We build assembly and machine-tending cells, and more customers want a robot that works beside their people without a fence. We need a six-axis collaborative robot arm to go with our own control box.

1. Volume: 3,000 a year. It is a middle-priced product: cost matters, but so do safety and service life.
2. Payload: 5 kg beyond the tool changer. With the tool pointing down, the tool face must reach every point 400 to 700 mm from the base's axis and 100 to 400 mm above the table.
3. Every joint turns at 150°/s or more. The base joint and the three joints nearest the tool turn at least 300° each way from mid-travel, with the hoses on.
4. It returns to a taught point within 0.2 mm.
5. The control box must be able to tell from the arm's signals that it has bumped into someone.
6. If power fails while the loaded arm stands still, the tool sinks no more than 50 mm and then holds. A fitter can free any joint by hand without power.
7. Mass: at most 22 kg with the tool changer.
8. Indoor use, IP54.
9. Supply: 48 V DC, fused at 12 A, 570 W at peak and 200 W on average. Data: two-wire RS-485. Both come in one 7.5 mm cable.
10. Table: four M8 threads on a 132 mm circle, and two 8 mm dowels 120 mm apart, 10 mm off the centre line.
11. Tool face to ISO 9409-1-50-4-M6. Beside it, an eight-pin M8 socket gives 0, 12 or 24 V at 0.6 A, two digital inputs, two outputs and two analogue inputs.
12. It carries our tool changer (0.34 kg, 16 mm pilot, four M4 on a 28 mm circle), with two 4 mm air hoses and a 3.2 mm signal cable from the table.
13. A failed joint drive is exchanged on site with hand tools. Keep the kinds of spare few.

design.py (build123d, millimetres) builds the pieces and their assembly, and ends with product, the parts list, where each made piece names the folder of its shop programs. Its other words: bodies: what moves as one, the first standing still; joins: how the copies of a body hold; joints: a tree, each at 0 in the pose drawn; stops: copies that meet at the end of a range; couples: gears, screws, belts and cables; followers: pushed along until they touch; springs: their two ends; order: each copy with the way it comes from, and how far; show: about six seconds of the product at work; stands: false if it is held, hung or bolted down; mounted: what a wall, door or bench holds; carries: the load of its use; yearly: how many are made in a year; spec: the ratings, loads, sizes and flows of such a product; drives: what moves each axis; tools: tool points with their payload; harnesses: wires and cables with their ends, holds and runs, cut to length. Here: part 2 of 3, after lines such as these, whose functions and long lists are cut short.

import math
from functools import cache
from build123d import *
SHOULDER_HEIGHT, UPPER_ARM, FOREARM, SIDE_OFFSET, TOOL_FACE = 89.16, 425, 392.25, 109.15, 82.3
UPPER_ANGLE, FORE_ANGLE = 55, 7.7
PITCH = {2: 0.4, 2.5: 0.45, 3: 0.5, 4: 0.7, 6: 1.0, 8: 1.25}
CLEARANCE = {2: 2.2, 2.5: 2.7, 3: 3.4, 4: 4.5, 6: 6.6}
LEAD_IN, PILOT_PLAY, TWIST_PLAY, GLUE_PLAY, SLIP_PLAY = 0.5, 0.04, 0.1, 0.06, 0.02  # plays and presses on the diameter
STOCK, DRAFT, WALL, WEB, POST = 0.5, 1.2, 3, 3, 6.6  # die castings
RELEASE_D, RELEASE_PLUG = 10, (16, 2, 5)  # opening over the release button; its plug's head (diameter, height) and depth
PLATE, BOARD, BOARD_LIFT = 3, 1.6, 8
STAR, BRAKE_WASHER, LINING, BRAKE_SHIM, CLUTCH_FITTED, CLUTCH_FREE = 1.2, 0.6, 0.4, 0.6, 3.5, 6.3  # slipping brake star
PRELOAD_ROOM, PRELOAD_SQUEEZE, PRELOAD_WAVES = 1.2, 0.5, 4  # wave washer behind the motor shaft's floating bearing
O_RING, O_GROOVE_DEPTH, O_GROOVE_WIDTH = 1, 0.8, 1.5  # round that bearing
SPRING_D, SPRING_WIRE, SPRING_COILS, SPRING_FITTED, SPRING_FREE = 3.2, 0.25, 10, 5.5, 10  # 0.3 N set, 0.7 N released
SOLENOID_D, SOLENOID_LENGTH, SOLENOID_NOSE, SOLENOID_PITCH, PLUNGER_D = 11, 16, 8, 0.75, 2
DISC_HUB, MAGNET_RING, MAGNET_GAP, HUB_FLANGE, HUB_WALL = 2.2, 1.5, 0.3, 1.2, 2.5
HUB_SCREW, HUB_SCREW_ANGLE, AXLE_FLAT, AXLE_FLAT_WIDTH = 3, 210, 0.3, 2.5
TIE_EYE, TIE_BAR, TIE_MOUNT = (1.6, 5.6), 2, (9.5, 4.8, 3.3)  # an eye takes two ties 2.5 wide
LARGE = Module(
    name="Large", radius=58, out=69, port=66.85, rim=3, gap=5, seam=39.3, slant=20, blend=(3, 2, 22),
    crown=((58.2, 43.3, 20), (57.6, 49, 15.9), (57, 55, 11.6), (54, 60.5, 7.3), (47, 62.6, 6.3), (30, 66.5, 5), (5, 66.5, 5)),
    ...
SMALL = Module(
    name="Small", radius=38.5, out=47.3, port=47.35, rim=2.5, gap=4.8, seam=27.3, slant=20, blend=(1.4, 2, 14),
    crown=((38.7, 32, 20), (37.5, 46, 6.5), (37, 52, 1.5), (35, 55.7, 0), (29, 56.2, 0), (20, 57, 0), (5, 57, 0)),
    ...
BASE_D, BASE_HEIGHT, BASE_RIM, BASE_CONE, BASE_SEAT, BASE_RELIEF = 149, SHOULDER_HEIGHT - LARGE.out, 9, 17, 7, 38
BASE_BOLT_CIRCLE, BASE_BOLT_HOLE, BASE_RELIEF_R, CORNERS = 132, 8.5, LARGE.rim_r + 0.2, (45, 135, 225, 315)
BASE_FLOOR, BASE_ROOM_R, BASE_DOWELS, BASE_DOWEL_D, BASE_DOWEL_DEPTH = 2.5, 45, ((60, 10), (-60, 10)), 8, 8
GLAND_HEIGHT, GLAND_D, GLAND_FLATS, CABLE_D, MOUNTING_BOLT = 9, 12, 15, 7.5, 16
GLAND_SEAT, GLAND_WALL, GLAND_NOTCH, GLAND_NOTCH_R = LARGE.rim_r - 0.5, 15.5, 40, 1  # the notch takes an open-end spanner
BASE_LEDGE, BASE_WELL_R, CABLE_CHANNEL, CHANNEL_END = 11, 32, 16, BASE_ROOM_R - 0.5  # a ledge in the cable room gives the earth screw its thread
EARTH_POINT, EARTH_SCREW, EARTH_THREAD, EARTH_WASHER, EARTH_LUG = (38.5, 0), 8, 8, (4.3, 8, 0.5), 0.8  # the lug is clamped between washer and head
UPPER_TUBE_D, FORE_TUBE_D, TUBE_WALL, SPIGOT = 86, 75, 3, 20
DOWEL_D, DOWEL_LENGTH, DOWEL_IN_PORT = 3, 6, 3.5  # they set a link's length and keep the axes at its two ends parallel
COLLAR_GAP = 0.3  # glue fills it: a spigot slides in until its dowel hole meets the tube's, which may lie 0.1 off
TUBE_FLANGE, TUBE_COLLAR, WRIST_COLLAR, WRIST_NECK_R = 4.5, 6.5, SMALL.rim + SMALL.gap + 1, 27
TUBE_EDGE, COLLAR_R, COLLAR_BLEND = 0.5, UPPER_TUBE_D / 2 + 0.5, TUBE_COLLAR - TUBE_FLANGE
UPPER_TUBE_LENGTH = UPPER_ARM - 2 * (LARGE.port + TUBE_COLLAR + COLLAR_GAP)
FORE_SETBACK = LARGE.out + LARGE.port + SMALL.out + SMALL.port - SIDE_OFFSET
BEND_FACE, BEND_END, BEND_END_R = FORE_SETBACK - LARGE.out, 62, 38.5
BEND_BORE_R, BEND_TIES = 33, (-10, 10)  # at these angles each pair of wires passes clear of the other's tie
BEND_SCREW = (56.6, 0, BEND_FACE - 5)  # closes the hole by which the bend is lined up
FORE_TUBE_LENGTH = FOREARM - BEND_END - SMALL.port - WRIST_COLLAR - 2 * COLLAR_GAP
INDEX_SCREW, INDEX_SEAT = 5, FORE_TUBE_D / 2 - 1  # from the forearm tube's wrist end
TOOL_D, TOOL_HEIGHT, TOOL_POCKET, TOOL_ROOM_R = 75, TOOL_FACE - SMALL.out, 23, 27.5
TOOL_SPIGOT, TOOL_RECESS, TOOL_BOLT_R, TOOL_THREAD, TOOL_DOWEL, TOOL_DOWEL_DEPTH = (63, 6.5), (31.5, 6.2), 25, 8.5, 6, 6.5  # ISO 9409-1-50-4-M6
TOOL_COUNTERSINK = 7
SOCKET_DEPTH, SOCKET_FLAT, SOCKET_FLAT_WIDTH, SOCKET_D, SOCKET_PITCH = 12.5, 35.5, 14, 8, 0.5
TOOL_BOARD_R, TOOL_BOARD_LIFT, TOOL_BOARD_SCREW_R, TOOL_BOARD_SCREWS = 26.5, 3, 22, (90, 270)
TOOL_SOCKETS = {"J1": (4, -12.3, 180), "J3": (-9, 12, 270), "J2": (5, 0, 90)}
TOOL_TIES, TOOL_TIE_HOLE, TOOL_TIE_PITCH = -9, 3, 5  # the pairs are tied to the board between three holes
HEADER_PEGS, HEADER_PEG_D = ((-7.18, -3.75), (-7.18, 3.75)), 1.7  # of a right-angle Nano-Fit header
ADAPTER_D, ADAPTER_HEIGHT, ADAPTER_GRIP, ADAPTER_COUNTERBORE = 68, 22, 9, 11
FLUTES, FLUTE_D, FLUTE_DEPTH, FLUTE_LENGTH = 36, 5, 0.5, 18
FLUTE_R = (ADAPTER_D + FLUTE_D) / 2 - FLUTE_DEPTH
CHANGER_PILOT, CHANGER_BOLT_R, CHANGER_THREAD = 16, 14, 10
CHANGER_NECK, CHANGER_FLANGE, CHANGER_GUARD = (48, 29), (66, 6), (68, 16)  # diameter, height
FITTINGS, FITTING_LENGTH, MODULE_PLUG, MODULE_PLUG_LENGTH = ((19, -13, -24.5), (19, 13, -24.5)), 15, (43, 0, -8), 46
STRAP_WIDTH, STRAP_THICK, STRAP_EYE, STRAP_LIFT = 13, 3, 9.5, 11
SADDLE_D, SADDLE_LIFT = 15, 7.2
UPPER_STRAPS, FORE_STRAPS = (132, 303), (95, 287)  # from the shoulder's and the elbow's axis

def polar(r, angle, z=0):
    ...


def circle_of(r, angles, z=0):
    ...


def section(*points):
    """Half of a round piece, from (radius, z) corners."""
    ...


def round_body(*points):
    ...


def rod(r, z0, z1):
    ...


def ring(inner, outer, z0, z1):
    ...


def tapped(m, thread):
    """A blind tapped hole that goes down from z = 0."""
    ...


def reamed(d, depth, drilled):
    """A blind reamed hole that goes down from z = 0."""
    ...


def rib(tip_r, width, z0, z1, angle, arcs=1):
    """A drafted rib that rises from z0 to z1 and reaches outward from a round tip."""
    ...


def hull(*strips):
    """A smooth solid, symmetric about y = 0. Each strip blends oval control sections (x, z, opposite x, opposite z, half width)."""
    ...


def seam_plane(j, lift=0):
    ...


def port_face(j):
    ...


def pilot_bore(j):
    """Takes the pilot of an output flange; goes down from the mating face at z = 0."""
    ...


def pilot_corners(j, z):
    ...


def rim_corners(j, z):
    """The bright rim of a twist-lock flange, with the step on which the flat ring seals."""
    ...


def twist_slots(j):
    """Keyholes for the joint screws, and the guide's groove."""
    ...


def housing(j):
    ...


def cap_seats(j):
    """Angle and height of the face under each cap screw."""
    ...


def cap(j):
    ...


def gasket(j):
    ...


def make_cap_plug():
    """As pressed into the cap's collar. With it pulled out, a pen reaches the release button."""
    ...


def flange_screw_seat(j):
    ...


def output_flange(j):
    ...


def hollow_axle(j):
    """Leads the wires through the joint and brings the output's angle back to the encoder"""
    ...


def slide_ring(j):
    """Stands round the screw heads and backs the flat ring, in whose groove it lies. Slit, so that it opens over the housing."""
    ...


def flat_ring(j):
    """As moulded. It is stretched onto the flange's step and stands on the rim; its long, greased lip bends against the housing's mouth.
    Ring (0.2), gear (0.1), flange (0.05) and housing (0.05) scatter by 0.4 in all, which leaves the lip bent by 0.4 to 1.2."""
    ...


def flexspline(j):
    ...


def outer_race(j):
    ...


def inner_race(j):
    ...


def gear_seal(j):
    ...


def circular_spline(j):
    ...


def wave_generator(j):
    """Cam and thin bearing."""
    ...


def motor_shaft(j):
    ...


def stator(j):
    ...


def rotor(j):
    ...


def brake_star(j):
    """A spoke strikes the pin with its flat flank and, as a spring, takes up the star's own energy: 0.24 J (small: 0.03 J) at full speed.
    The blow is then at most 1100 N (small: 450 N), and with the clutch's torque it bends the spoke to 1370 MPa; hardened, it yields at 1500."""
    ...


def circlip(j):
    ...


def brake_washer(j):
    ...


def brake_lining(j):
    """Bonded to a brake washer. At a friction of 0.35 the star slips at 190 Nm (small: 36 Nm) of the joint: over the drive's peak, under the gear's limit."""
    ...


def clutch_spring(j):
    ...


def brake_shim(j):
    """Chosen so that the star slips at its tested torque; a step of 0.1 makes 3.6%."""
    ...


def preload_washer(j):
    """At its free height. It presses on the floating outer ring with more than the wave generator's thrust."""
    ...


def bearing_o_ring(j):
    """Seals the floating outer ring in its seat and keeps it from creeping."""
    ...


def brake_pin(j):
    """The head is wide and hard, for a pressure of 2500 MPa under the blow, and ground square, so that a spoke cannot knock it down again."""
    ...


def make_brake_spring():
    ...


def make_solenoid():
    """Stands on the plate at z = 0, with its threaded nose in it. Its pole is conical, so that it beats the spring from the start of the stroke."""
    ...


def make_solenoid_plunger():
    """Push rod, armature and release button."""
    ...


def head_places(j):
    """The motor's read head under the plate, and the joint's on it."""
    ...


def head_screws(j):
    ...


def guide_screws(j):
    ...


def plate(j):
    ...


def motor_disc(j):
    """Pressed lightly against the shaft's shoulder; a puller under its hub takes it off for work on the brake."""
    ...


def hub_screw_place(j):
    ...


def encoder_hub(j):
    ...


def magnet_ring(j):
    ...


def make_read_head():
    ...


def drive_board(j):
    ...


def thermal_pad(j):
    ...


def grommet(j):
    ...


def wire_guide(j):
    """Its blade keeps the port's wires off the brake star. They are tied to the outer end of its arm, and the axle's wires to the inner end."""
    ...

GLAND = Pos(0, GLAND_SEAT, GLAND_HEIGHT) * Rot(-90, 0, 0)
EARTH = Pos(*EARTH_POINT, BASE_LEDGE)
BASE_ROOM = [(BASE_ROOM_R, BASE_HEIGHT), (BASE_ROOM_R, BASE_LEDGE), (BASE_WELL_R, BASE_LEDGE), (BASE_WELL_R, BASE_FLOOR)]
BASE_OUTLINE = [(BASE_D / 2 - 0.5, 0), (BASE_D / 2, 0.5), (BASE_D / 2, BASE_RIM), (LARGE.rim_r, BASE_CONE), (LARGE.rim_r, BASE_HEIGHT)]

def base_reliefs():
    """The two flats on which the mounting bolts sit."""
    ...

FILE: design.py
def make_base_plate():
    reliefs = base_reliefs()
    with BuildPart() as piece:
        revolve(section((0, 0), *BASE_OUTLINE, *BASE_ROOM, (0, BASE_FLOOR)))
        with BuildSketch(Plane.XY.offset(BASE_FLOOR)), Locations((0, CHANNEL_END / 2)):  # the cable's way through the ledge
            SlotOverall(CHANNEL_END, CABLE_CHANNEL, rotation=90)
        extrude(amount=BASE_LEDGE, mode=Mode.SUBTRACT)
        extrude(Pos(0, 0, BASE_SEAT) * reliefs, BASE_HEIGHT, dir=(0, 0, 1), mode=Mode.SUBTRACT)
        with Locations(*circle_of(BASE_BOLT_CIRCLE / 2, CORNERS)):
            Hole(BASE_BOLT_HOLE / 2)
        with Locations(*BASE_DOWELS):
            Hole(BASE_DOWEL_D / 2, BASE_DOWEL_DEPTH)
            Hole(BASE_DOWEL_D / 2 - 0.1, BASE_DOWEL_DEPTH + 1)
        with Locations((0, 0, BASE_HEIGHT)):
            add(pilot_bore(LARGE), mode=Mode.SUBTRACT)
            with Locations(*circle_of(LARGE.bolt_r, LARGE.port_angles)):
                add(tapped(LARGE.m, LARGE.thread), mode=Mode.SUBTRACT)
        with Locations(EARTH):  # thread and seat of the earth screw are masked from the anodising
            add(tapped(4, EARTH_THREAD), mode=Mode.SUBTRACT)
        with BuildSketch(), Locations((0, GLAND_SEAT)):  # notch through the flange, whose back is the cable gland's flat seat
            RectangleRounded(GLAND_NOTCH, BASE_D / 2, GLAND_NOTCH_R, align=(Align.CENTER, Align.MIN))
        extrude(amount=BASE_HEIGHT, mode=Mode.SUBTRACT)
        with Locations(GLAND):  # M12 x 1.5 for the cable gland
            add(rod(GLAND_D / 2, -GLAND_WALL, 0), mode=Mode.SUBTRACT)
    return piece.part


# ---------------------------------------------------------------- tubes and elbow bend
def spigot_r(tube_d):
    return tube_d / 2 - TUBE_WALL + 0.5 - GLUE_PLAY


def tube_end(d):
    """Both ends are bored true for their bonded spigots"""
    bore, seat = d / 2 - TUBE_WALL, d / 2 - TUBE_WALL + 0.5
    return [(bore, SPIGOT + 1.5), (seat, SPIGOT + 1), (seat, LEAD_IN), (seat + LEAD_IN, 0), (d / 2 - TUBE_EDGE, 0), (d / 2, TUBE_EDGE)]


def tube(d, length):
    return section(*tube_end(d), *[(r, length - z) for r, z in reversed(tube_end(d))])


def cross_dowel(d, z, side):
    """The mouth of a dowel's hole through a tube and its spigot, on the side of +x or -x."""
    return Pos(side * d / 2, 0, z) * Rot(0, side * 90, 0)


def tube_dowels(d, length, side):
    from_end = SPIGOT / 2 - COLLAR_GAP
    return [cross_dowel(d, z, side) for z in (from_end, length - from_end)]


UPPER_DOWELS, FORE_DOWELS = tube_dowels(UPPER_TUBE_D, UPPER_TUBE_LENGTH, 1), tube_dowels(FORE_TUBE_D, FORE_TUBE_LENGTH, -1)


def make_upper_tube():
    with BuildPart() as piece:
        revolve(tube(UPPER_TUBE_D, UPPER_TUBE_LENGTH))
        with Locations(*UPPER_DOWELS):
            Hole(DOWEL_D / 2, DOWEL_LENGTH)
    return piece.part


def index_screw_place(z):
    return Pos(INDEX_SEAT, 0, z) * Rot(0, 90, 0)


def make_forearm_tube():
    with BuildPart() as piece:
        revolve(tube(FORE_TUBE_D, FORE_TUBE_LENGTH))
        with Locations(index_screw_place(INDEX_SCREW)):
            add([rod(CLEARANCE[3] / 2, -TUBE_WALL, 0), rod(3, 0, 2)], mode=Mode.SUBTRACT)
        with Locations(*FORE_DOWELS):
            Hole(DOWEL_D / 2, DOWEL_LENGTH)
    return piece.part


def spigot_corners(tube_d, z):
    r = spigot_r(tube_d)
    return (r, z), (r, z + SPIGOT - LEAD_IN), (r - LEAD_IN, z + SPIGOT)


TUBE_FLANGE_BORE_R, WRIST_FLANGE_BORE_R, WRIST_SPIGOT_BORE_R, FLANGE_DOWEL_HOLE = 37.5, 23, 31, (2.8, 3.4)
TUBE_FLANGE_OUTLINE = [*pilot_corners(LARGE, 0), (LARGE.rim_r, 0), (LARGE.rim_r, TUBE_FLANGE - 0.8), (LARGE.rim_r - 0.8, TUBE_FLANGE),
                       (COLLAR_R + COLLAR_BLEND, TUBE_FLANGE), (COLLAR_R, TUBE_COLLAR), *spigot_corners(UPPER_TUBE_D, TUBE_COLLAR)]
WRIST_FLANGE_OUTLINE = [*pilot_corners(SMALL, 0), *rim_corners(SMALL, 0), (WRIST_NECK_R, SMALL.land), (WRIST_NECK_R, WRIST_COLLAR - 1),
                        (FORE_TUBE_D / 2, WRIST_COLLAR - 1), (FORE_TUBE_D / 2, WRIST_COLLAR), *spigot_corners(FORE_TUBE_D, WRIST_COLLAR)]
WRIST_FLANGE_BORE = [(WRIST_SPIGOT_BORE_R, WRIST_COLLAR + SPIGOT), (WRIST_SPIGOT_BORE_R, WRIST_COLLAR + 2.5),
                     (WRIST_FLANGE_BORE_R, WRIST_COLLAR + 2.5), (WRIST_FLANGE_BORE_R, -SMALL.pilot)]


def make_tube_flange():
    with BuildPart() as piece:
        revolve(section((TUBE_FLANGE_BORE_R, -LARGE.pilot), *TUBE_FLANGE_OUTLINE, (TUBE_FLANGE_BORE_R, TUBE_COLLAR + SPIGOT)))
        with BuildSketch(Plane.XZ), Locations((COLLAR_R + COLLAR_BLEND, TUBE_COLLAR)):  # the collar blends into the flange
            Circle(COLLAR_BLEND)
        revolve(mode=Mode.SUBTRACT)
        with Locations(*circle_of(LARGE.bolt_r, LARGE.port_angles)):
            Hole(CLEARANCE[4] / 2)
        with Locations(*circle_of(LARGE.bolt_r, LARGE.port_dowels)):
            add(reamed(DOWEL_D, *FLANGE_DOWEL_HOLE), rotation=(180, 0, 0), mode=Mode.SUBTRACT)
        with Locations(cross_dowel(UPPER_TUBE_D, TUBE_COLLAR + SPIGOT / 2, 1)):
            Hole(DOWEL_D / 2, DOWEL_LENGTH + 1)
    return piece.part


def make_wrist_flange():
    slots = twist_slots(SMALL)
    with BuildPart() as piece:
        revolve(section(*WRIST_FLANGE_OUTLINE, *WRIST_FLANGE_BORE))
        extrude(slots, SMALL.land, dir=(0, 0, 1), mode=Mode.SUBTRACT)
        with Locations(index_screw_place(WRIST_COLLAR + COLLAR_GAP + INDEX_SCREW)):
            Hole(3 / 2, 7)
        with Locations(cross_dowel(FORE_TUBE_D, WRIST_COLLAR + SPIGOT / 2, -1)):
            Hole(DOWEL_D / 2, DOWEL_LENGTH + 1)
    return piece.part


@cache
def bend_skin():
    """From the elbow's output face (z up) round to the forearm (along x), with the tube's spigot as cast."""
    r, face, end = LARGE.rim_r, BEND_FACE + STOCK, BEND_END_R
    with BuildPart() as skin:
        add(hull([(r, face, -r, face, r), (r, face - 8, -r, face - 46, r), (54, end, -5, -34, 39.5), (BEND_END, end, BEND_END, -end, end)]))
        add(Rot(0, 90, 0) * rod(spigot_r(FORE_TUBE_D) + STOCK, BEND_END - 2, BEND_END + SPIGOT))
    return skin.part


@cache
def bend_cores():
    """The rooms that the slides from the joint face and from the spigot leave"""
    r, face, end, floor = LARGE.rim_r - WALL, BEND_FACE + STOCK + 1, BEND_END + SPIGOT + 1, -BEND_END_R
    with BuildPart() as bowl:
        add(hull([(58, face, -55, face, 55), (58, face - 9, -54.5, face - 45, 54.5), (54, 38, -3.5, -31, 37), (BEND_END, 38, BEND_END, -32, 35.5)]))
        revolve(section((0, floor), (r - (face - floor) * math.tan(math.radians(DRAFT)), floor), (r, face - 0.5), (0, face - 0.5)), mode=Mode.INTERSECT)
        add([rib(LARGE.pilot_r - STOCK, POST, floor, BEND_FACE + STOCK, a, arcs=5) for a in LARGE.port_angles], mode=Mode.SUBTRACT)
    return bowl.part, Rot(0, 90, 0) * round_body((0, 37), (28, 37), (BEND_BORE_R - 0.8, 40), (BEND_BORE_R, end), (0, end))


def make_elbow_bend():
    skin, cores = bend_skin(), bend_cores()
    with BuildPart() as piece:
        add(skin)
        for core in cores:
            add(core, mode=Mode.SUBTRACT)
        split(bisect_by=Plane.XY.offset(BEND_FACE), keep=Keep.BOTTOM)
        add(Rot(0, 90, 0) * round_body(*spigot_corners(FORE_TUBE_D, BEND_END), (BEND_END_R - 1, BEND_END + SPIGOT), (BEND_END_R - 1, BEND_END)), mode=Mode.SUBTRACT)
        with Locations((0, 0, BEND_FACE)):
            add(pilot_bore(LARGE), mode=Mode.SUBTRACT)
            with Locations(*circle_of(LARGE.bolt_r, LARGE.port_angles)):
                add(tapped(LARGE.m, LARGE.thread), mode=Mode.SUBTRACT)
        with Locations(Pos(BEND_SCREW) * Rot(0, 90, 0)):
            add([rod(3 / 2, -6, 0), rod(3, 0, 3)], mode=Mode.SUBTRACT)
        with Locations(Rot(0, 90, 0) * cross_dowel(FORE_TUBE_D, BEND_END + SPIGOT / 2, 1)):
            Hole(DOWEL_D / 2, DOWEL_LENGTH + 1)
    return piece.part


# ---------------------------------------------------------------- tool flange
TOOL_OUTLINE = [(TOOL_SPIGOT[0] / 2 - 0.8, -TOOL_HEIGHT), (TOOL_SPIGOT[0] / 2, 0.8 - TOOL_HEIGHT), (TOOL_SPIGOT[0] / 2, TOOL_SPIGOT[1] - TOOL_HEIGHT),
                (TOOL_D / 2 - 1, TOOL_SPIGOT[1] - TOOL_HEIGHT), (TOOL_D / 2, TOOL_SPIGOT[1] + 1 - TOOL_HEIGHT), (TOOL_D / 2, -0.5), (TOOL_D / 2 - 0.5, 0)]
TOOL_RECESS_OUTLINE = [(0, TOOL_RECESS[1] - TOOL_HEIGHT), (TOOL_RECESS[0] / 2, TOOL_RECESS[1] - TOOL_HEIGHT),
                       (TOOL_RECESS[0] / 2, LEAD_IN - TOOL_HEIGHT), (TOOL_RECESS[0] / 2 + LEAD_IN, -TOOL_HEIGHT)]
SOCKET_PLACE = Pos(SOCKET_FLAT, 0, -SOCKET_DEPTH) * Rot(0, 90, 0)


def make_tool_flange():
    with BuildPart() as piece:
        revolve(section(*TOOL_RECESS_OUTLINE, *TOOL_OUTLINE, (TOOL_ROOM_R, 0), (TOOL_ROOM_R, -TOOL_POCKET), (0, -TOOL_POCKET)))
        add(pilot_bore(SMALL), mode=Mode.SUBTRACT)
        with Locations(*circle_of(SMALL.bolt_r, SMALL.port_angles)):
            add(tapped(SMALL.m, SMALL.thread), mode=Mode.SUBTRACT)
        with Locations(*circle_of(TOOL_BOARD_SCREW_R, TOOL_BOARD_SCREWS, -TOOL_POCKET)):
            add(tapped(2.5, 6.5), mode=Mode.SUBTRACT)
        with Locations(*circle_of(TOOL_BOLT_R, CORNERS, -TOOL_HEIGHT)):
            add(tapped(6, TOOL_THREAD), rotation=(180, 0, 0), mode=Mode.SUBTRACT)
        with Locations((TOOL_BOLT_R, 0, -TOOL_HEIGHT)):
            Hole(TOOL_DOWEL / 2, TOOL_DOWEL_DEPTH)
            Hole(TOOL_DOWEL / 2 - 0.1, TOOL_DOWEL_DEPTH + 1)
        with Locations(*circle_of(TOOL_BOLT_R, (0, *CORNERS), -TOOL_HEIGHT)):
            Cone(TOOL_COUNTERSINK / 2, 0, TOOL_COUNTERSINK / 2, align=(Align.CENTER, Align.CENTER, Align.MIN), mode=Mode.SUBTRACT)
        with Locations(SOCKET_PLACE):
            Box(SOCKET_FLAT_WIDTH, TOOL_D, 5, align=(Align.CENTER, Align.CENTER, Align.MIN), mode=Mode.SUBTRACT)
            Hole(SOCKET_D / 2, 10)
    return piece.part


def make_tool_board():
    with BuildPart() as piece:
        with BuildSketch():
            Circle(TOOL_BOARD_R)
            with Locations(*circle_of(TOOL_BOARD_SCREW_R, TOOL_BOARD_SCREWS)):
                Circle(CLEARANCE[2.5] / 2, mode=Mode.SUBTRACT)
            with Locations((TOOL_TIES, 0)), GridLocations(0, TOOL_TIE_PITCH, 1, 3):
                Circle(TOOL_TIE_HOLE / 2, mode=Mode.SUBTRACT)
            with Locations(TOOL_SOCKETS["J1"][:2]), Locations(*HEADER_PEGS):
                Circle(HEADER_PEG_D / 2, mode=Mode.SUBTRACT)
        extrude(amount=BOARD)
    return piece.part


def make_tool_socket():
    """M8 panel connector with eight pins, IEC 61076-2-104."""
    with BuildPart() as piece:
        with BuildSketch():
            RegularPolygon(5, 6, major_radius=False)
        extrude(amount=2)
        add(rod(SOCKET_D / 2, -6, 8))
        add(rod(2.9, 3, 8), mode=Mode.SUBTRACT)
        with Locations((0, 0), *circle_of(1.9, [k * 360 / 7 for k in range(7)])):
            add(rod(0.3, 3, 7))
    return piece.part


def make_socket_cap():
    """Seals the socket while no tool is plugged in."""
    with BuildPart() as piece:
        revolve(section((SOCKET_D / 2, 3), (5, 3), (5, 10.5), (0, 10.5), (0, 8), (SOCKET_D / 2, 8)))
        fillet(piece.edges().filter_by(GeomType.CIRCLE).sort_by(Axis.Z)[-1], 3)
    return piece.part


# ---------------------------------------------------------------- tool changer and hose straps
ADAPTER_OUTLINE = [(ADAPTER_D / 2 - 1, -ADAPTER_HEIGHT), (ADAPTER_D / 2, 1 - ADAPTER_HEIGHT), (ADAPTER_D / 2, -1), (ADAPTER_D / 2 - 1, 0),
                   ((TOOL_RECESS[0] - PILOT_PLAY) / 2, 0), ((TOOL_RECESS[0] - PILOT_PLAY) / 2, 3.5), (TOOL_RECESS[0] / 2 - LEAD_IN, 4)]


def make_tool_adapter():
    with BuildPart() as piece:
        revolve(section((0, -ADAPTER_HEIGHT), *ADAPTER_OUTLINE, (0, 4)))
        Hole(CHANGER_PILOT / 2)
        with PolarLocations(FLUTE_R, FLUTES, 180 / FLUTES):
            add(rod(FLUTE_D / 2, -ADAPTER_HEIGHT, FLUTE_LENGTH - ADAPTER_HEIGHT), mode=Mode.SUBTRACT)
        with Locations(*circle_of(TOOL_BOLT_R, CORNERS)):
            Hole(CLEARANCE[6] / 2)
            add(rod(ADAPTER_COUNTERBORE / 2, -ADAPTER_HEIGHT, -ADAPTER_GRIP), mode=Mode.SUBTRACT)
        with Locations((TOOL_BOLT_R, 0)):
            Hole(TOOL_DOWEL / 2 + 0.05)
        with Locations(*circle_of(CHANGER_BOLT_R, CORNERS, -ADAPTER_HEIGHT)):
            add(tapped(4, CHANGER_THREAD), rotation=(180, 0, 0), mode=Mode.SUBTRACT)
    return piece.part


def make_tool_changer():
    """Robot half: neck with the locking piston, flange, locking boss and sensor block."""
    neck, flange = -CHANGER_NECK[1], -CHANGER_NECK[1] - CHANGER_FLANGE[1]
    end = flange - CHANGER_GUARD[1] + 1
    with BuildPart() as piece:
        revolve(section((0, 3), (7.5, 3), (7.95, 2.5), (7.95, 0), (CHANGER_NECK[0] / 2 + 5, 0), (CHANGER_NECK[0] / 2 + 5, -5), (CHANGER_NECK[0] / 2, -9),
                        (CHANGER_NECK[0] / 2, neck), (CHANGER_FLANGE[0] / 2 - 2, neck), (CHANGER_FLANGE[0] / 2, neck - 2), (CHANGER_FLANGE[0] / 2, flange),
                        (22, flange), (22, end + 2), (20, end), (0, end)))
        with Locations((MODULE_PLUG[0], 0, -0.5)):  # signal module
            Box(24, 30, 19, align=(Align.MAX, Align.CENTER, Align.MAX))
        with Locations((0, -CHANGER_GUARD[0] / 2, flange)):
            Box(40, 16, 12, align=(Align.CENTER, Align.MIN, Align.MAX))
        with Locations(*[Pos(p) * Rot(0, 90, 0) for p in FITTINGS]):
            add([rod(4.4, 0, 8), rod(5 / 2, -4.5, 0)], mode=Mode.SUBTRACT)
        with Locations(*circle_of(CHANGER_BOLT_R, CORNERS)):
            Hole(CLEARANCE[4] / 2)
            add(rod(7.6 / 2, end, -8), mode=Mode.SUBTRACT)
    return piece.part


def make_changer_guard():
    r, height = CHANGER_GUARD[0] / 2, CHANGER_GUARD[1]
    with BuildPart() as piece:
        revolve(section((22, 0), (r - 2, 0), (r, -4), (r, 3 - height), (r - 3, -height), (22, -height)))
        with Locations((0, -r, 0)):
            Box(40, 16, 12, align=(Align.CENTER, Align.MIN, Align.MAX), mode=Mode.SUBTRACT)
    return piece.part


def make_signal_plug():
    with BuildPart() as piece:
        revolve(section((0, 0), (6, 0), (6, 3), (7.5, 4), (7.5, 16), (7, 17), (6, MODULE_PLUG_LENGTH - 3), (4, MODULE_PLUG_LENGTH), (0, MODULE_PLUG_LENGTH)))
    return piece.part


def make_air_fitting():
    with BuildPart() as piece:
        revolve(section((1, -4), (2.5, -4), (2.5, 0), (4.2, 0), (4.2, FITTING_LENGTH - 3), (3, FITTING_LENGTH - 3), (3, FITTING_LENGTH - 1.5),
                        (4, FITTING_LENGTH - 1.5), (4, FITTING_LENGTH), (2, FITTING_LENGTH), (2, 3), (1, 3)))
    return piece.part


def strap(tube_d):
    """A band round the tube (z) with an eye for the hoses on +y and a buckle on -x."""
    r = tube_d / 2
    with BuildPart() as piece:
        with BuildSketch():
            Circle(r + STRAP_THICK)
            with Locations((0, r + STRAP_LIFT / 2)):
                SlotCenterToCenter(STRAP_LIFT, STRAP_EYE + 5, rotation=90)
        extrude(amount=STRAP_WIDTH / 2, both=True)
        with Locations((-r - 2, 0)):
            Box(10, 20, STRAP_WIDTH + 5)
        with Locations((-r - 7, 0)):
            Box(3, 10, STRAP_WIDTH, mode=Mode.SUBTRACT)
        Hole(r)
        with Locations((0, r + STRAP_LIFT)):
            Hole(STRAP_EYE / 2)
    return piece.part


def make_hose_saddle():
    """An eye along x on a soft foot, which is bonded to a housing"""
    with BuildPart() as piece:
        with BuildSketch(Plane.YZ):
            Circle(STRAP_EYE / 2 + 1.5)
            Rectangle(STRAP_EYE, SADDLE_LIFT, align=(Align.CENTER, Align.MAX))
            Circle(STRAP_EYE / 2, mode=Mode.SUBTRACT)
        extrude(amount=5, both=True)
        add(rod(SADDLE_D / 2, -SADDLE_LIFT, 2 - SADDLE_LIFT))
    return piece.part


# ---------------------------------------------------------------- standard parts
def cap_screw(m, length, head_d=None, head=None):
    head_d, head = head_d or {2: 3.8, 2.5: 4.5, 3: 5.5, 4: 7, 6: 10, 8: 13}[m], head or m
    with BuildPart() as piece:
        revolve(section((0, -length), (0.38 * m, -length), (m / 2, 0.12 * m - length), (m / 2, 0), (head_d / 2, 0),
                        (head_d / 2, head - 0.1 * m), (head_d / 2 - 0.1 * m, head), (0, head)))
        with BuildSketch(Plane.XY.offset(head)):
            RegularPolygon(0.4 * m, 6, major_radius=False)
        extrude(amount=-0.55 * head, mode=Mode.SUBTRACT)
    return piece.part


def button_screw(m, length):
    rim, height = 0.95 * m, 0.55 * m
    with BuildPart() as piece:
        with BuildSketch(Plane.XZ):
            with BuildLine():
                Polyline((0.42 * m, height), (0, height), (0, -length), (m / 2, -length), (m / 2, 0), (rim, 0), (rim, 0.1 * m))
                RadiusArc((0.42 * m, height), (rim, 0.1 * m), m)
            make_face()
        revolve()
        with BuildSketch(Plane.XY.offset(height)):
            RegularPolygon(m / 3, 6, major_radius=False)
        extrude(amount=-m / 3, mode=Mode.SUBTRACT)
    return piece.part


def joint_screw(j):
    """Hexagon screw with a captive washer of the small series, which passes the keyhole."""
    with BuildPart() as piece:
        revolve(section((0, j.washer - j.joint_screw), (j.m / 2, j.washer - j.joint_screw), (j.m / 2, 0), (j.m, 0), (j.m, j.washer), (0, j.washer)))
        with BuildSketch(Plane.XY.offset(j.washer)):
            RegularPolygon(j.hexagon[0] / 2, 6, major_radius=False)
        extrude(amount=j.hexagon[1])
    return piece.part


def set_screw(m, length):
    with BuildPart() as piece:
        add(rod(m / 2, -length, 0))
        with BuildSketch():
            RegularPolygon(m / 4, 6, major_radius=False)
        extrude(amount=-m / 2, mode=Mode.SUBTRACT)
    return piece.part


def make_tie_mount():
    with BuildPart() as piece:
        Box(*TIE_MOUNT, align=(Align.CENTER, Align.CENTER, Align.MIN))
        with Locations((0, 0, TIE_MOUNT[2] / 2)):
            Box(3, TIE_MOUNT[1], 1.3, mode=Mode.SUBTRACT)
    return piece.part


def make_link_dowel():
    with BuildPart() as piece:
        add(rod(DOWEL_D / 2, 0, DOWEL_LENGTH))
        chamfer(piece.edges().filter_by(GeomType.CIRCLE), 0.3)
    return piece.part


def make_earth_washer():
    bore, outside, thickness = EARTH_WASHER
    return ring(bore / 2, outside / 2, 0, thickness)


def standoff(m, length, stud):
    with BuildPart() as piece:
        with BuildSketch():
            RegularPolygon(m - 0.25, 6, major_radius=False, rotation=30)
        extrude(amount=length)
        add(rod(m / 2, -stud, 0))
        add(rod(m / 2, length - 2.5 * m, length), mode=Mode.SUBTRACT)
    return piece.part


def bearing_rings(bore, outside, width):
    between, r, big = (bore + 0.32 * (outside - bore)) / 2, bore / 2, outside / 2
    balls = [(between, 0), (between, 0.3 * width), (between + 0.2 * width, width / 2), (between, 0.7 * width), (between, width)]
    with BuildPart() as inner:
        revolve(section((r, 0.3), (r + 0.3, 0), *balls, (r + 0.3, width), (r, width - 0.3)))
    with BuildPart() as outer:
        revolve(section((big - 0.3, 0), (big, 0.3), (big, width - 0.3), (big - 0.3, width), *[(x + 0.05, z) for x, z in reversed(balls)]))
    return inner.part, outer.part


def make_cable_gland():
    with BuildPart() as piece:
        revolve(section((0, -8), (6, -8), (6, 5.5), (7.3, 5.5), (7.3, 16), (6, 22), (0, 22)))
        for z, height in ((0, 3.5), (5.5, 10.5)):  # hexagons of the body and of the cap nut
            with BuildSketch(Plane.XY.offset(z)):
                RegularPolygon(GLAND_FLATS / 2, 6, major_radius=False)
            extrude(amount=height)
        Hole(CABLE_D / 2)
    return piece.part


# ---------------------------------------------------------------- the made pieces of each module size
def make_large_housing():
    return housing(LARGE)


def make_small_housing():
    return housing(SMALL)


def make_large_cap():
    return cap(LARGE)


def make_small_cap():
    return cap(SMALL)


def make_large_gasket():
    return gasket(LARGE)


def make_small_gasket():
    return gasket(SMALL)


def make_large_output_flange():
    return output_flange(LARGE)


def make_small_output_flange():
    return output_flange(SMALL)


def make_large_hollow_axle():
    return hollow_axle(LARGE)


def make_small_hollow_axle():
    return hollow_axle(SMALL)


def make_large_slide_ring():
    return slide_ring(LARGE)


def make_small_slide_ring():
    return slide_ring(SMALL)


def make_large_flat_ring():
    return flat_ring(LARGE)


def make_small_flat_ring():
    return flat_ring(SMALL)


def make_large_motor_shaft():
    return motor_shaft(LARGE)


def make_small_motor_shaft():
    return motor_shaft(SMALL)


def make_large_brake_star():
    return brake_star(LARGE)


def make_small_brake_star():
    return brake_star(SMALL)


def make_large_brake_washer():
    return brake_washer(LARGE)


def make_small_brake_washer():
    return brake_washer(SMALL)


def make_large_brake_pin():
    return brake_pin(LARGE)


def make_small_brake_pin():
    return brake_pin(SMALL)


def make_large_wire_guide():
    return wire_guide(LARGE)


def make_small_wire_guide():
    return wire_guide(SMALL)


def make_large_plate():
    return plate(LARGE)


def make_small_plate():
    return plate(SMALL)


def make_large_encoder_hub():
    return encoder_hub(LARGE)


def make_small_encoder_hub():
    return encoder_hub(SMALL)


def make_large_drive_board():
    return drive_board(LARGE)


def make_small_drive_board():
    return drive_board(SMALL)


# ---------------------------------------------------------------- where the modules stand
JOINTS = ["base", "shoulder", "elbow", "wrist 1", "wrist 2", "wrist 3"]
LINKS = ["base", "shoulder", "upper arm", "forearm", "wrist 1", "wrist 2", "tool"]
SIZE = [LARGE] * 3 + [SMALL] * 3
HOUSING_LINK, OUTPUT_LINK = (1, 2, 2, 3, 4, 5), (0, 1, 3, 4, 5, 6)

TABLE = Pos(0, 0, MOUNTING_BOLT - BASE_SEAT)  # the top of the table, into which the mounting bolts go
J1 = TABLE * Pos(0, 0, SHOULDER_HEIGHT) * Rot(0, 0, -90)
J2 = TABLE * Pos(0, -LARGE.out - LARGE.port, SHOULDER_HEIGHT) * Rot(90, 0, 0) * Rot(0, 0, UPPER_ANGLE)
J3 = J2 * Pos(UPPER_ARM, 0, 0) * Rot(0, 0, 180)
BEND = J3 * Pos(0, 0, -FORE_SETBACK) * Rot(0, 0, 180 + FORE_ANGLE - UPPER_ANGLE)
J4 = BEND * Pos(FOREARM, 0, 0) * Rot(0, 180, 0)
J5 = J4 * Pos(0, 0, -SMALL.out - SMALL.port) * Rot(0, 0, 180 + FORE_ANGLE) * Rot(0, -90, 0)
J6 = J5 * Pos(0, 0, -SMALL.out - SMALL.port) * Rot(0, 0, 90) * Rot(0, -90, 0)
TOOL = J6 * Pos(0, 0, -SMALL.out) * Rot(0, 0, -90)
ADAPTER = TOOL * Pos(0, 0, -TOOL_HEIGHT)
CHANGER = ADAPTER * Pos(0, 0, -ADAPTER_HEIGHT) * Rot(0, 0, -90)

MODULES = [J1, J2, J3, J4, J5, J6]
PORTS = [place * port_face(j) for place, j in zip(MODULES, SIZE)]
FACES = [TABLE * Pos(0, 0, BASE_HEIGHT), PORTS[0], BEND * Pos(0, 0, BEND_FACE), PORTS[4], PORTS[5], TOOL, PORTS[3]]  # the seven twist-lock interfaces
OUTPUTS = [face * Pos(0, 0, j.out) for face, j in zip(FACES, SIZE)]
UPPER_TUBE, FORE_TUBE = PORTS[1] * Pos(0, 0, TUBE_COLLAR + COLLAR_GAP), PORTS[3] * Pos(0, 0, WRIST_COLLAR + COLLAR_GAP)
TUBE_DOWELS = [UPPER_TUBE * mouth for mouth in UPPER_DOWELS] + [FORE_TUBE * mouth for mouth in FORE_DOWELS]
TIE_MOUNTS = [BEND * Rot(a, 0, 0) * Pos(BEND_END, 0, 0.5 - BEND_BORE_R) * Rot(0, 1, 0) for a in BEND_TIES]  # in the bend's drafted throat
BASE_TIE_MOUNT = TABLE * Pos(-2.5, 16, BASE_FLOOR) * Rot(0, 0, 90)
TOOL_BOARD = TOOL * Pos(0, 0, TOOL_BOARD_LIFT - TOOL_POCKET)
STRAPS = [frame * Pos(s, 0, 0) * Rot(0, 90, 0) for frame, places in ((J2, UPPER_STRAPS), (BEND, FORE_STRAPS)) for s in places]
# Hose saddles behind the arm: module, angle round it, height on it, and the eye's turn away from its axis
SADDLE_PLACES = ((0, 202, -27, 60), (0, 193, 10, -21), (4, 272, 14, 143), (5, 271, 4, 96))
SADDLES = [MODULES[k] * Rot(0, 0, a) * Pos(SIZE[k].radius + SADDLE_LIFT - 0.7, 0, z) * Rot(0, 90, 0) * Rot(0, 0, 180 + turn) for k, a, z, turn in SADDLE_PLACES]


def each(frames, piece, *places):
    """A copy at each of the places in each of the frames."""
    return [frame * (place if isinstance(place, Location) else Pos(place)) * piece for frame in frames for place in places or [Pos()]]


def up(*heights):
    return [(0, 0, z) for z in heights]

def from_below(r, angles, z):
    return [Pos(p) * Rot(180, 0, 0) for p in circle_of(r, angles, z)]


def at_pin(j, z):
    return polar(j.pin_r, j.pin_angle, z)


def cap_posts(j, length):
    return [Rot(0, 0, a) * Pos(j.post_r, 0, j.plate_top) for a, standoff in j.posts.items() if standoff == length]


def cap_screws(j):
    return [polar(j.post_r, a, z) for a, z in cap_seats(j)]


if __name__ == "__main__":
    L, S, large, small = LARGE, SMALL, MODULES[:3], MODULES[3:]
    large_out, small_out, large_faces, small_faces = OUTPUTS[:3], OUTPUTS[3:], FACES[:3], FACES[3:]
    inner_6805, outer_6805 = bearing_rings(*L.bearing)
    inner_6803, outer_6803 = bearing_rings(*S.bearing)
    inner_6801, outer_6801 = bearing_rings(*S.axle_bearing)
    dowel, spring, solenoid, plunger, head = make_link_dowel(), make_brake_spring(), make_solenoid(), make_solenoid_plunger(), make_read_head()
    head_screw, board_screw, lid_screw, grease_plug = cap_screw(2, 5), cap_screw(2.5, 6), cap_screw(3, 8, head=2.4), set_screw(3, 4)
    board_standoff, short_standoff, index_screw, hub_screw = standoff(2.5, BOARD_LIFT, 3), standoff(3, 30, 8), button_screw(3, 5), set_screw(2, HUB_SCREW)

    assembly = Compound(children=[
        TABLE * make_base_plate(),  # Base plate-1
        *each([TABLE], cap_screw(8, MOUNTING_BOLT), *circle_of(BASE_BOLT_CIRCLE / 2, CORNERS, BASE_SEAT)),  # Mounting bolt
        TABLE * GLAND * make_cable_gland(),  # Cable gland-1
        TABLE * EARTH * make_earth_washer(),  # Earth washer-1
        TABLE * EARTH * Pos(0, 0, EARTH_WASHER[2] + EARTH_LUG) * button_screw(4, EARTH_SCREW),  # Earth screw-1

        *each(large, make_large_housing()),  # Large housing
        *each(large, make_large_gasket(), Location(seam_plane(L))),  # Large gasket
        *each(large, make_large_cap()),  # Large cap
        *each(large, lid_screw, *cap_screws(L)),  # Cap screw
        *each(large, make_cap_plug(), at_pin(L, L.release)),  # Cap plug
        *each(large, flexspline(L)),  # Large flexspline
        *each(large, outer_race(L)),  # Large outer race
        *each(large, gear_seal(L)),  # Large gear seal
        *each(large, wave_generator(L)),  # Large wave generator
        *each(large, cap_screw(L.m, L.gear_screw), *from_below(L.bolt_r, L.gear_angles, L.race_end)),  # Large gear screw
        *each(large_out, inner_race(L)),  # Large inner race
        *each(large_out, circular_spline(L)),  # Large circular spline
        *each(large_out, make_large_output_flange()),  # Large output flange
        *each(large, make_large_hollow_axle(), Rot(0, 0, HUB_SCREW_ANGLE)),  # Large hollow axle
        *each(large_out, cap_screw(L.m, L.flange_screw), *from_below(L.spline_bolt_r, L.spline_angles, flange_screw_seat(L))),  # Large flange screw
        *each(large_out, grease_plug, *from_below(L.cup_r, [0], -L.out - L.pilot)),  # Grease plug
        *each(large_faces, joint_screw(L), *circle_of(L.bolt_r, L.screw_angles, L.land)),  # Large joint screw
        *each(large_faces, set_screw(L.m, L.joint_screw - 2), polar(L.bolt_r, L.port_angles[0], L.rim - 0.5)),  # Large guide screw
        *each(large_faces, make_large_slide_ring(), *up(L.land)),  # Large slide ring
        *each(large_faces, make_large_flat_ring(), *up(L.rim)),  # Large flat ring
        *each(large, make_large_motor_shaft()),  # Large motor shaft
        *each(large, inner_6805, *up(L.front_bearing, L.rear_bearing)),  # Large shaft bearing inner
        *each(large, outer_6805, *up(L.front_bearing, L.rear_bearing)),  # Large shaft bearing outer
        *each(large, preload_washer(L), *up(L.front_bearing - PRELOAD_ROOM)),  # Large wave washer
        *each(large, bearing_o_ring(L), *up(L.o_ring)),  # Large bearing O-ring
        *each(large, stator(L)),  # Large stator
        *each(large, rotor(L)),  # Large rotor
        *each(large, brake_shim(L), *up(L.rotor_top)),  # Large brake shim
        *each(large, clutch_spring(L), *up(L.clutch_spring)),  # Large clutch spring
        *each(large, make_large_brake_washer(), *up(*L.brake_washers)),  # Large brake washer
        *each(large, brake_lining(L), *up(*L.linings)),  # Large brake lining
        *each(large, make_large_brake_star(), Pos(0, 0, L.star) * Rot(0, 0, L.pin_angle + 180 / L.spokes)),  # Large brake star
        *each(large, circlip(L), *up(L.clip_seat)),  # Large circlip
        *each(large, make_large_brake_pin(), at_pin(L, L.stator_top)),  # Large brake pin
        *each(large, spring, at_pin(L, L.stator_top - L.pin_shank - SPRING_FITTED)),  # Brake spring
        *each(large, solenoid, at_pin(L, L.plate_top)),  # Brake solenoid
        *each(large, plunger, at_pin(L, L.plate_top)),  # Solenoid plunger
        *each(large, motor_disc(L), *up(L.shaft_end)),  # Large motor encoder disc
        *each(large, make_large_plate(), *up(L.plate)),  # Large plate
        *each(large, inner_6803, *up(L.plate_top - 1 - L.axle_bearing[2])),  # Large axle bearing inner
        *each(large, outer_6803, *up(L.plate_top - 1 - L.axle_bearing[2])),  # Large axle bearing outer
        *each(large, head, head_places(L)[0]),  # Motor encoder head
        *each(large, head, head_places(L)[1]),  # Joint encoder head
        *each(large, head_screw, *head_screws(L)),  # Head screw
        *each(large, make_large_encoder_hub(), Rot(0, 0, HUB_SCREW_ANGLE)),  # Large encoder hub
        *each(large, hub_screw, Rot(0, 0, HUB_SCREW_ANGLE) * hub_screw_place(L) * Pos(0, 0, HUB_SCREW - HUB_WALL - AXLE_FLAT)),  # Hub screw
        *each(large, magnet_ring(L), *up(L.magnet_ring)),  # Large joint encoder ring
        *each(large, thermal_pad(L), Rot(0, 0, L.pad[0]) * Pos(L.pad[1], 0, L.plate_top)),  # Large thermal pad
        *each(large, board_standoff, *circle_of(L.board_screw_r, L.board_screws, L.plate_top)),  # Board standoff
        *each(large, make_large_drive_board(), *up(L.board)),  # Large drive board
        *each(large, grommet(L), *up(L.board)),  # Large grommet
        *each(large, board_screw, *circle_of(L.board_screw_r, L.board_screws, L.board + BOARD)),  # Board screw
        *each(large, make_large_wire_guide()),  # Large wire guide
        *each(large, head_screw, *guide_screws(L)),  # Wire guide screw
        *each(large, short_standoff, *cap_posts(L, 30)),  # Cap standoff
        *each(large, standoff(3, 35, 8), *cap_posts(L, 35)),  # Long cap standoff

        *each(small, make_small_housing()),  # Small housing
        *each(small, make_small_gasket(), Location(seam_plane(S))),  # Small gasket
        *each(small, make_small_cap()),  # Small cap
        *each(small, lid_screw, *cap_screws(S)),  # Cap screw
        *each(small, flexspline(S)),  # Small flexspline
        *each(small, outer_race(S)),  # Small outer race
        *each(small, gear_seal(S)),  # Small gear seal
        *each(small, wave_generator(S)),  # Small wave generator
        *each(small, cap_screw(S.m, S.gear_screw), *from_below(S.bolt_r, S.gear_angles, S.race_end)),  # Small gear screw
        *each(small_out, inner_race(S)),  # Small inner race
        *each(small_out, circular_spline(S)),  # Small circular spline
        *each(small_out, make_small_output_flange()),  # Small output flange
        *each(small, make_small_hollow_axle(), Rot(0, 0, HUB_SCREW_ANGLE)),  # Small hollow axle
        *each(small_out, cap_screw(S.m, S.flange_screw), *from_below(S.spline_bolt_r, S.spline_angles, flange_screw_seat(S))),  # Small flange screw
        *each(small_out, grease_plug, *from_below(S.cup_r, [0], -S.out - S.pilot)),  # Grease plug
        *each(small_faces, joint_screw(S), *circle_of(S.bolt_r, S.screw_angles, S.land)),  # Small joint screw
        *each(small_faces, set_screw(S.m, S.joint_screw - 2), polar(S.bolt_r, S.port_angles[0], S.rim - 0.5)),  # Small guide screw
        *each(small_faces, make_small_slide_ring(), *up(S.land)),  # Small slide ring
        *each(small_faces, make_small_flat_ring(), *up(S.rim)),  # Small flat ring
        *each(small, make_small_motor_shaft()),  # Small motor shaft
        *each(small, inner_6803, *up(S.front_bearing, S.rear_bearing)),  # Small shaft bearing inner
        *each(small, outer_6803, *up(S.front_bearing, S.rear_bearing)),  # Small shaft bearing outer
        *each(small, preload_washer(S), *up(S.front_bearing - PRELOAD_ROOM)),  # Small wave washer
        *each(small, bearing_o_ring(S), *up(S.o_ring)),  # Small bearing O-ring
        *each(small, stator(S)),  # Small stator
        *each(small, rotor(S)),  # Small rotor
        *each(small, brake_shim(S), *up(S.rotor_top)),  # Small brake shim
        *each(small, clutch_spring(S), *up(S.clutch_spring)),  # Small clutch spring
        *each(small, make_small_brake_washer(), *up(*S.brake_washers)),  # Small brake washer
        *each(small, brake_lining(S), *up(*S.linings)),  # Small brake lining
        *each(small, make_small_brake_star(), Pos(0, 0, S.star) * Rot(0, 0, S.pin_angle + 180 / S.spokes)),  # Small brake star
        *each(small, circlip(S), *up(S.clip_seat)),  # Small circlip
        *each(small, make_small_brake_pin(), at_pin(S, S.stator_top)),  # Small brake pin
        *each(small, spring, at_pin(S, S.stator_top - S.pin_shank - SPRING_FITTED)),  # Brake spring
        *each(small, solenoid, at_pin(S, S.plate_top)),  # Brake solenoid
        *each(small, plunger, at_pin(S, S.plate_top)),  # Solenoid plunger
        *each(small, motor_disc(S), *up(S.shaft_end)),  # Small motor encoder disc
        *each(small, make_small_plate(), *up(S.plate)),  # Small plate
        *each(small, inner_6801, *up(S.plate_top - 1 - S.axle_bearing[2])),  # Small axle bearing inner
        *each(small, outer_6801, *up(S.plate_top - 1 - S.axle_bearing[2])),  # Small axle bearing outer
        *each(small, head, head_places(S)[0]),  # Motor encoder head
        *each(small, head, head_places(S)[1]),  # Joint encoder head
        *each(small, head_screw, *head_screws(S)),  # Head screw
        *each(small, make_small_encoder_hub(), Rot(0, 0, HUB_SCREW_ANGLE)),  # Small encoder hub
        *each(small, hub_screw, Rot(0, 0, HUB_SCREW_ANGLE) * hub_screw_place(S) * Pos(0, 0, HUB_SCREW - HUB_WALL - AXLE_FLAT)),  # Hub screw
        *each(small, magnet_ring(S), *up(S.magnet_ring)),  # Small joint encoder ring
        *each(small, thermal_pad(S), Rot(0, 0, S.pad[0]) * Pos(S.pad[1], 0, S.plate_top)),  # Small thermal pad
        *each(small, board_standoff, *circle_of(S.board_screw_r, S.board_screws, S.plate_top)),  # Board standoff
        *each(small, make_small_drive_board(), *up(S.board)),  # Small drive board
        *each(small, grommet(S), *up(S.board)),  # Small grommet
        *each(small, board_screw, *circle_of(S.board_screw_r, S.board_screws, S.board + BOARD)),  # Board screw
        *each(small, make_small_wire_guide()),  # Small wire guide
        *each(small, head_screw, *guide_screws(S)),  # Wire guide screw
        *each(small, short_standoff, *cap_posts(S, 30)),  # Cap standoff

        *each(PORTS[1:3], make_tube_flange()),  # Tube flange
        *each(PORTS[1:3], cap_screw(4, 12, head=2.8), *circle_of(L.bolt_r, L.port_angles, TUBE_FLANGE)),  # Tube screw
        UPPER_TUBE * make_upper_tube(),  # Upper tube-1
        BEND * make_elbow_bend(),  # Elbow bend-1
        FORE_TUBE * make_forearm_tube(),  # Forearm tube-1
        PORTS[3] * make_wrist_flange(),  # Wrist flange-1
        BEND * Pos(BEND_SCREW) * Rot(0, 90, 0) * index_screw,  # Index screw-1
        FORE_TUBE * index_screw_place(INDEX_SCREW) * index_screw,  # Index screw-2
        *each(PORTS[1:3], dowel, *circle_of(L.bolt_r, L.port_dowels, -DOWEL_IN_PORT)),  # Link dowel
        *each(TUBE_DOWELS, dowel, *up(-DOWEL_LENGTH)),  # Link dowel
        *each([*TIE_MOUNTS, BASE_TIE_MOUNT], make_tie_mount()),  # Tie mount

        TOOL * make_tool_flange(),  # Tool flange-1
        TOOL * SOCKET_PLACE * make_tool_socket(),  # Tool socket-1
        TOOL * SOCKET_PLACE * make_socket_cap(),  # Socket cap-1
        TOOL_BOARD * make_tool_board(),  # Tool board-1
        *each([TOOL_BOARD], ring(1.35, 2.5, -TOOL_BOARD_LIFT, 0), *circle_of(TOOL_BOARD_SCREW_R, TOOL_BOARD_SCREWS)),  # Tool board spacer
        *each([TOOL_BOARD], cap_screw(2.5, 10), *circle_of(TOOL_BOARD_SCREW_R, TOOL_BOARD_SCREWS, BOARD)),  # Tool board screw

        ADAPTER * make_tool_adapter(),  # Tool adapter-1
        ADAPTER * Pos(TOOL_BOLT_R, 0, 0.2 - ADAPTER_HEIGHT) * rod(TOOL_DOWEL / 2, 0, 28),  # Tool dowel-1
        *each([ADAPTER], cap_screw(6, 16), *from_below(TOOL_BOLT_R, CORNERS, -ADAPTER_GRIP)),  # Adapter screw
        CHANGER * make_tool_changer(),  # Tool changer-1
        CHANGER * Pos(0, 0, -CHANGER_NECK[1] - CHANGER_FLANGE[1]) * make_changer_guard(),  # Changer guard-1
        *each([CHANGER], cap_screw(4, 16), *from_below(CHANGER_BOLT_R, CORNERS, -8)),  # Changer screw
        CHANGER * Pos(MODULE_PLUG) * Rot(0, 90, 0) * make_signal_plug(),  # Signal plug-1
        *each([CHANGER], make_air_fitting(), *[Pos(p) * Rot(0, 90, 0) for p in FITTINGS]),  # Air fitting
        *each(STRAPS[:2], strap(UPPER_TUBE_D)),  # Upper strap
        *each(STRAPS[2:], strap(FORE_TUBE_D)),  # Forearm strap
        *each(SADDLES, make_hose_saddle()),  # Hose saddle
    ])


# ---------------------------------------------------------------- the product's lists
def point(frame, *p):
    return [round(v, 3) for v in (frame * Pos(*p)).position]


def way(frame, *v):
    return [round(c, 6) for c in (frame * Pos(*v)).position - frame.position]


def copies(k, name, count=1):
    """Names of module k's copies of a piece; a name in small letters belongs to one module size."""
    first = k if name[0].isupper() or k < 3 else k - 3
    name = name if name[0].isupper() else f"{'Large' if k < 3 else 'Small'} {name}"
    return [f"{name}-{first * count + n + 1}" for n in range(count)]


def one(k, name):
    return copies(k, name)[0]


def some(k, *names):
    return [one(k, name) for name in names]


def cap_fasteners(k):
    """Standoffs and screws of module k's cap."""
    before = [length for j in SIZE[:k] for length in j.posts.values()]
    own = list(SIZE[k].posts.values())
    posts = [f"{name}-{before.count(length) + n + 1}" for name, length in (("Cap standoff", 30), ("Long cap standoff", 35)) for n in range(own.count(length))]
    return posts, [f"Cap screw-{len(before) + n + 1}" for n in range(len(own))]


def thread(male, d, z0, z1, place=Pos(), pitch=None):
    return {"male": male, "d": d, "pitch": pitch or PITCH[d], "from": point(place, 0, 0, z0), "to": point(place, 0, 0, z1)}


def made(name, material, finish, **more):
    return {name: {"folder": name.lower().replace(" ", "_"), "material": material, "finish": finish, **more}}


GREY, BLUE, BRIGHT, BLACK = "#605e5a paint", "#8ab1c2 plastic", "anodised aluminium", "black rubber"


def module_pieces(j, gear_grams, motor_grams, motor_rating, bearings, bearing_grams):
    n, d = j.name, j.shaft_d
    gear = f"strain wave reducer, hollow hat type, size {j.gear_size}, 100:1, with crossed roller output bearing"
    motor = f"frameless brushless servo motor {2 * j.stator_r:g} x {j.stack}, 48 V, {motor_rating}"
    sealed = f"ball bearing {bearings[0]}-2RS, with two contact seals"  # they keep the gear's grease from brake and encoder
    flex, outer, inner, spline, cam = ({"bought": gear, "material": "steel", "finish": "steel", "grams": g} for g in gear_grams)
    return {
        **made(f"{n} housing", "aluminium A380", GREY, inside="aluminium"), **made(f"{n} cap", "PP", BLUE), **made(f"{n} gasket", "foam", BLACK),
        **made(f"{n} output flange", "aluminium 7075-T6", BRIGHT), **made(f"{n} hollow axle", "aluminium 6061-T6", "aluminium"),
        **made(f"{n} slide ring", "PTFE", "grey plastic", flexible=True), **made(f"{n} flat ring", "rubber NBR", BLACK),
        **made(f"{n} motor shaft", "alloy steel 42CrMo4", "steel"), **made(f"{n} brake star", "spring steel", "blackened steel"),
        **made(f"{n} brake pin", "case-hardening steel 16MnCr5", "steel"), **made(f"{n} wire guide", "PA6-GF30", "black plastic"),
        **made(f"{n} plate", "aluminium 5052-H32", "aluminium"), **made(f"{n} encoder hub", "aluminium 6061-T6", "aluminium"),
        **made(f"{n} brake washer", "steel C45", "blackened steel"), **made(f"{n} drive board", "FR4", "green"),
        f"{n} flexspline": flex, f"{n} outer race": outer, f"{n} circular spline": spline, f"{n} wave generator": cam,
        f"{n} inner race": {**inner, "threads": [thread(False, j.m, 0, j.thread + 1, Pos(p)) for p in circle_of(j.spline_bolt_r, j.spline_angles, j.spline_top)]},
        f"{n} gear seal": {"bought": gear, "material": "rubber NBR", "finish": BLACK, "grams": j.m},
        f"{n} stator": {"bought": motor, "material": "steel", "finish": "copper", "grams": motor_grams[0]},
        f"{n} rotor": {"bought": motor, "material": "steel", "finish": "blackened steel", "grams": motor_grams[1]},
        **{f"{n} shaft bearing {part}": {"bought": sealed, "material": "bearing steel 100Cr6", "finish": "steel", "grams": g} for part, g in zip(("inner", "outer"), bearing_grams)},
        **{f"{n} axle bearing {part}": {"bought": f"BEARING {bearings[1]}"} for part in ("inner", "outer")},
        f"{n} gear screw": {"bought": f"ISO4762 M{j.m}x{j.gear_screw}"}, f"{n} flange screw": {"bought": f"ISO4762 M{j.m}x{j.flange_screw}"},
        f"{n} guide screw": {"bought": f"ISO4026 M{j.m}x{j.joint_screw - 2}"},
        f"{n} joint screw": {"bought": f"hexagon screw M{j.m}x{j.joint_screw}, A4-80, with captive small washer {2 * j.m}x{j.washer} (ISO 10673 type S)",
                             "material": "stainless steel 316", "finish": "stainless steel", "threads": [thread(True, j.m, 0, j.washer - j.joint_screw)]},
        f"{n} circlip": {"bought": f"circlip DIN 471 {d}x{j.circlip}", "material": "spring steel", "finish": "blackened steel", "flexible": True},
        f"{n} wave washer": {"bought": f"wave washer for a {j.bearing[1]} mm bearing seat, {j.wave} thick, {j.preload} N at {PRELOAD_ROOM}",
                             "material": "spring steel", "finish": "blackened steel", "flexible": True},
        f"{n} bearing O-ring": {"bought": f"ORING {j.bearing[1]}x{O_RING}", "material": "rubber NBR"},
        f"{n} brake shim": {"bought": f"shim washer {d}x{2 * j.clutch_r - 1:g}x{BRAKE_SHIM}, from a set in steps of 0.1", "material": "spring steel", "finish": "steel"},
        f"{n} clutch spring": {"bought": f"crest-to-crest wave spring with shim ends for a {d} mm shaft, free length {CLUTCH_FREE}, {j.clutch_force} N at {CLUTCH_FITTED}",
                               "material": "spring steel", "finish": "blackened steel"},
        f"{n} brake lining": {"bought": f"friction lining ring {d}x{2 * j.clutch_r:g}x{LINING}, resin-bonded, friction 0.35 on dry steel", "material": "phenolic laminate", "finish": "#5a4632 plastic"},
        f"{n} motor encoder disc": {"bought": f"optical encoder disc {2 * j.disc_r} with index, commutation tracks and hub", "material": "stainless steel 430", "finish": "chrome"},
        f"{n} joint encoder ring": {"bought": f"magnetic absolute encoder ring {2 * j.ring_r:g}", "material": "steel", "finish": "blackened steel"},
        f"{n} thermal pad": {"bought": "self-adhesive thermal gap pad, 6 W/mK", "material": "silicone", "finish": "#d98c9b rubber"},
        f"{n} grommet": {"bought": f"rubber grommet {j.axle_bore} mm", "material": "rubber NBR", "finish": BLACK}}


def standoff_piece(m, length, stud):
    return {"bought": f"hexagonal standoff M{m}x{length}, male and female", "material": "brass", "finish": "nickel",
            "threads": [thread(True, m, 0, -stud), thread(False, m, length, length - 2.5 * m)]}


SOLENOID = "tubular push solenoid actuator 11 x 16, 6 V 1.1 W, 32 ohms, conical pole, with release button"
CHANGER_UNIT = "pneumatic tool changer, robot half, with signal module and plug"
pieces = {
    **module_pieces(LARGE, (115, 590, 350, 210, 130), (560, 300), "1.5 Nm 480 W", (6805, 6803), (8, 14)),
    **module_pieces(SMALL, (35, 195, 95, 45, 25), (150, 32), "0.2 Nm 65 W", (6803, 6801), (3, 5)),
    **made("Base plate", "aluminium 6061-T6", BRIGHT), **made("Elbow bend", "aluminium A380", GREY, inside="aluminium"),
    **made("Upper tube", "aluminium 6063-T6", BRIGHT), **made("Forearm tube", "aluminium 6063-T6", BRIGHT),
    **made("Tube flange", "aluminium 6061-T6", BRIGHT), **made("Wrist flange", "aluminium 6061-T6", BRIGHT),
    **made("Tool flange", "aluminium 6061-T6", BRIGHT), **made("Tool adapter", "aluminium 6061-T6", BRIGHT), **made("Tool board", "FR4", "green"),
    **made("Brake spring", "spring steel", "steel"),
    "Brake solenoid": {"bought": SOLENOID, "material": "steel", "finish": "zinc steel", "grams": 10, "threads": [thread(True, SOLENOID_NOSE, 0, -PLATE, pitch=SOLENOID_PITCH)]},
    "Solenoid plunger": {"bought": SOLENOID, "material": "steel", "finish": "steel", "grams": 2},
    "Motor encoder head": {"bought": "optical encoder read head with index and three commutation channels, 3.3 V, with lead", "material": "PBT-GF30", "finish": "black plastic", "grams": 2},
    "Joint encoder head": {"bought": "magnetic absolute encoder read head, SSI, 3.3 V, with lead", "material": "PBT-GF30", "finish": "#27406b plastic", "grams": 2},
    "Head screw": {"bought": "ISO4762 M2x5"}, "Board screw": {"bought": "ISO4762 M2.5x6"}, "Grease plug": {"bought": "ISO4026 M3x4"}, "Hub screw": {"bought": f"ISO4026 M2x{HUB_SCREW}"},
    "Wire guide screw": {"bought": "ISO4762 M2x5"}, "Link dowel": {"bought": f"ISO2338 {DOWEL_D}x{DOWEL_LENGTH}"},
    "Earth screw": {"bought": f"ISO7380 M4x{EARTH_SCREW}", "finish": "zinc steel"},
    "Earth washer": {"bought": "serrated lock washer M4, DIN 6798 A", "material": "spring steel", "finish": "zinc steel"},
    "Tie mount": {"bought": "miniature saddle mount for a 2.5 mm cable tie", "material": "PA6", "finish": "white plastic"},
    "Board standoff": standoff_piece(2.5, BOARD_LIFT, 3), "Cap standoff": standoff_piece(3, 30, 8), "Long cap standoff": standoff_piece(3, 35, 8),
    "Cap plug": {"bought": f"rubber plug for a {RELEASE_D} mm hole, with a {RELEASE_PLUG[0]} mm head", "material": "rubber NBR", "finish": BLACK},
    "Cap screw": {"bought": "cheese head screw M3x8, hexalobular T10, ISO 14580, with locking patch", "material": "stainless steel 304", "finish": "stainless steel", "threads": [thread(True, 3, 0, -8)]},
    "Tube screw": {"bought": "low head socket screw M4x12, DIN 7984", "material": "stainless steel 304", "finish": "stainless steel", "threads": [thread(True, 4, 0, -12)]},
    "Index screw": {"bought": "ISO7380 M3x5", "finish": "stainless steel"}, "Mounting bolt": {"bought": f"ISO4762 M8x{MOUNTING_BOLT}", "finish": "zinc steel"},
    "Cable gland": {"bought": "EMC cable gland M12x1.5 for cables of 5 to 8 mm, with a contact spring for the screen", "material": "brass", "finish": "nickel", "grams": 18,
                    "threads": [thread(True, GLAND_D, 0, -8, pitch=1.5)]},
    "Tool socket": {"bought": "M8 panel socket, 8 pins, with leads", "material": "brass", "finish": "nickel", "grams": 6,
                    "threads": [thread(True, SOCKET_D, 0, -6, pitch=SOCKET_PITCH), thread(True, SOCKET_D, 2, 8, pitch=1)]},
    "Socket cap": {"bought": "sealing cap for an M8 socket", "material": "brass", "finish": "nickel", "threads": [thread(False, SOCKET_D, 3, 8, pitch=1)]},
    "Tool board spacer": {"bought": "nylon spacer 2.7 x 5 x 3", "material": "PA6", "finish": "white plastic"}, "Tool board screw": {"bought": "ISO4762 M2.5x10"},
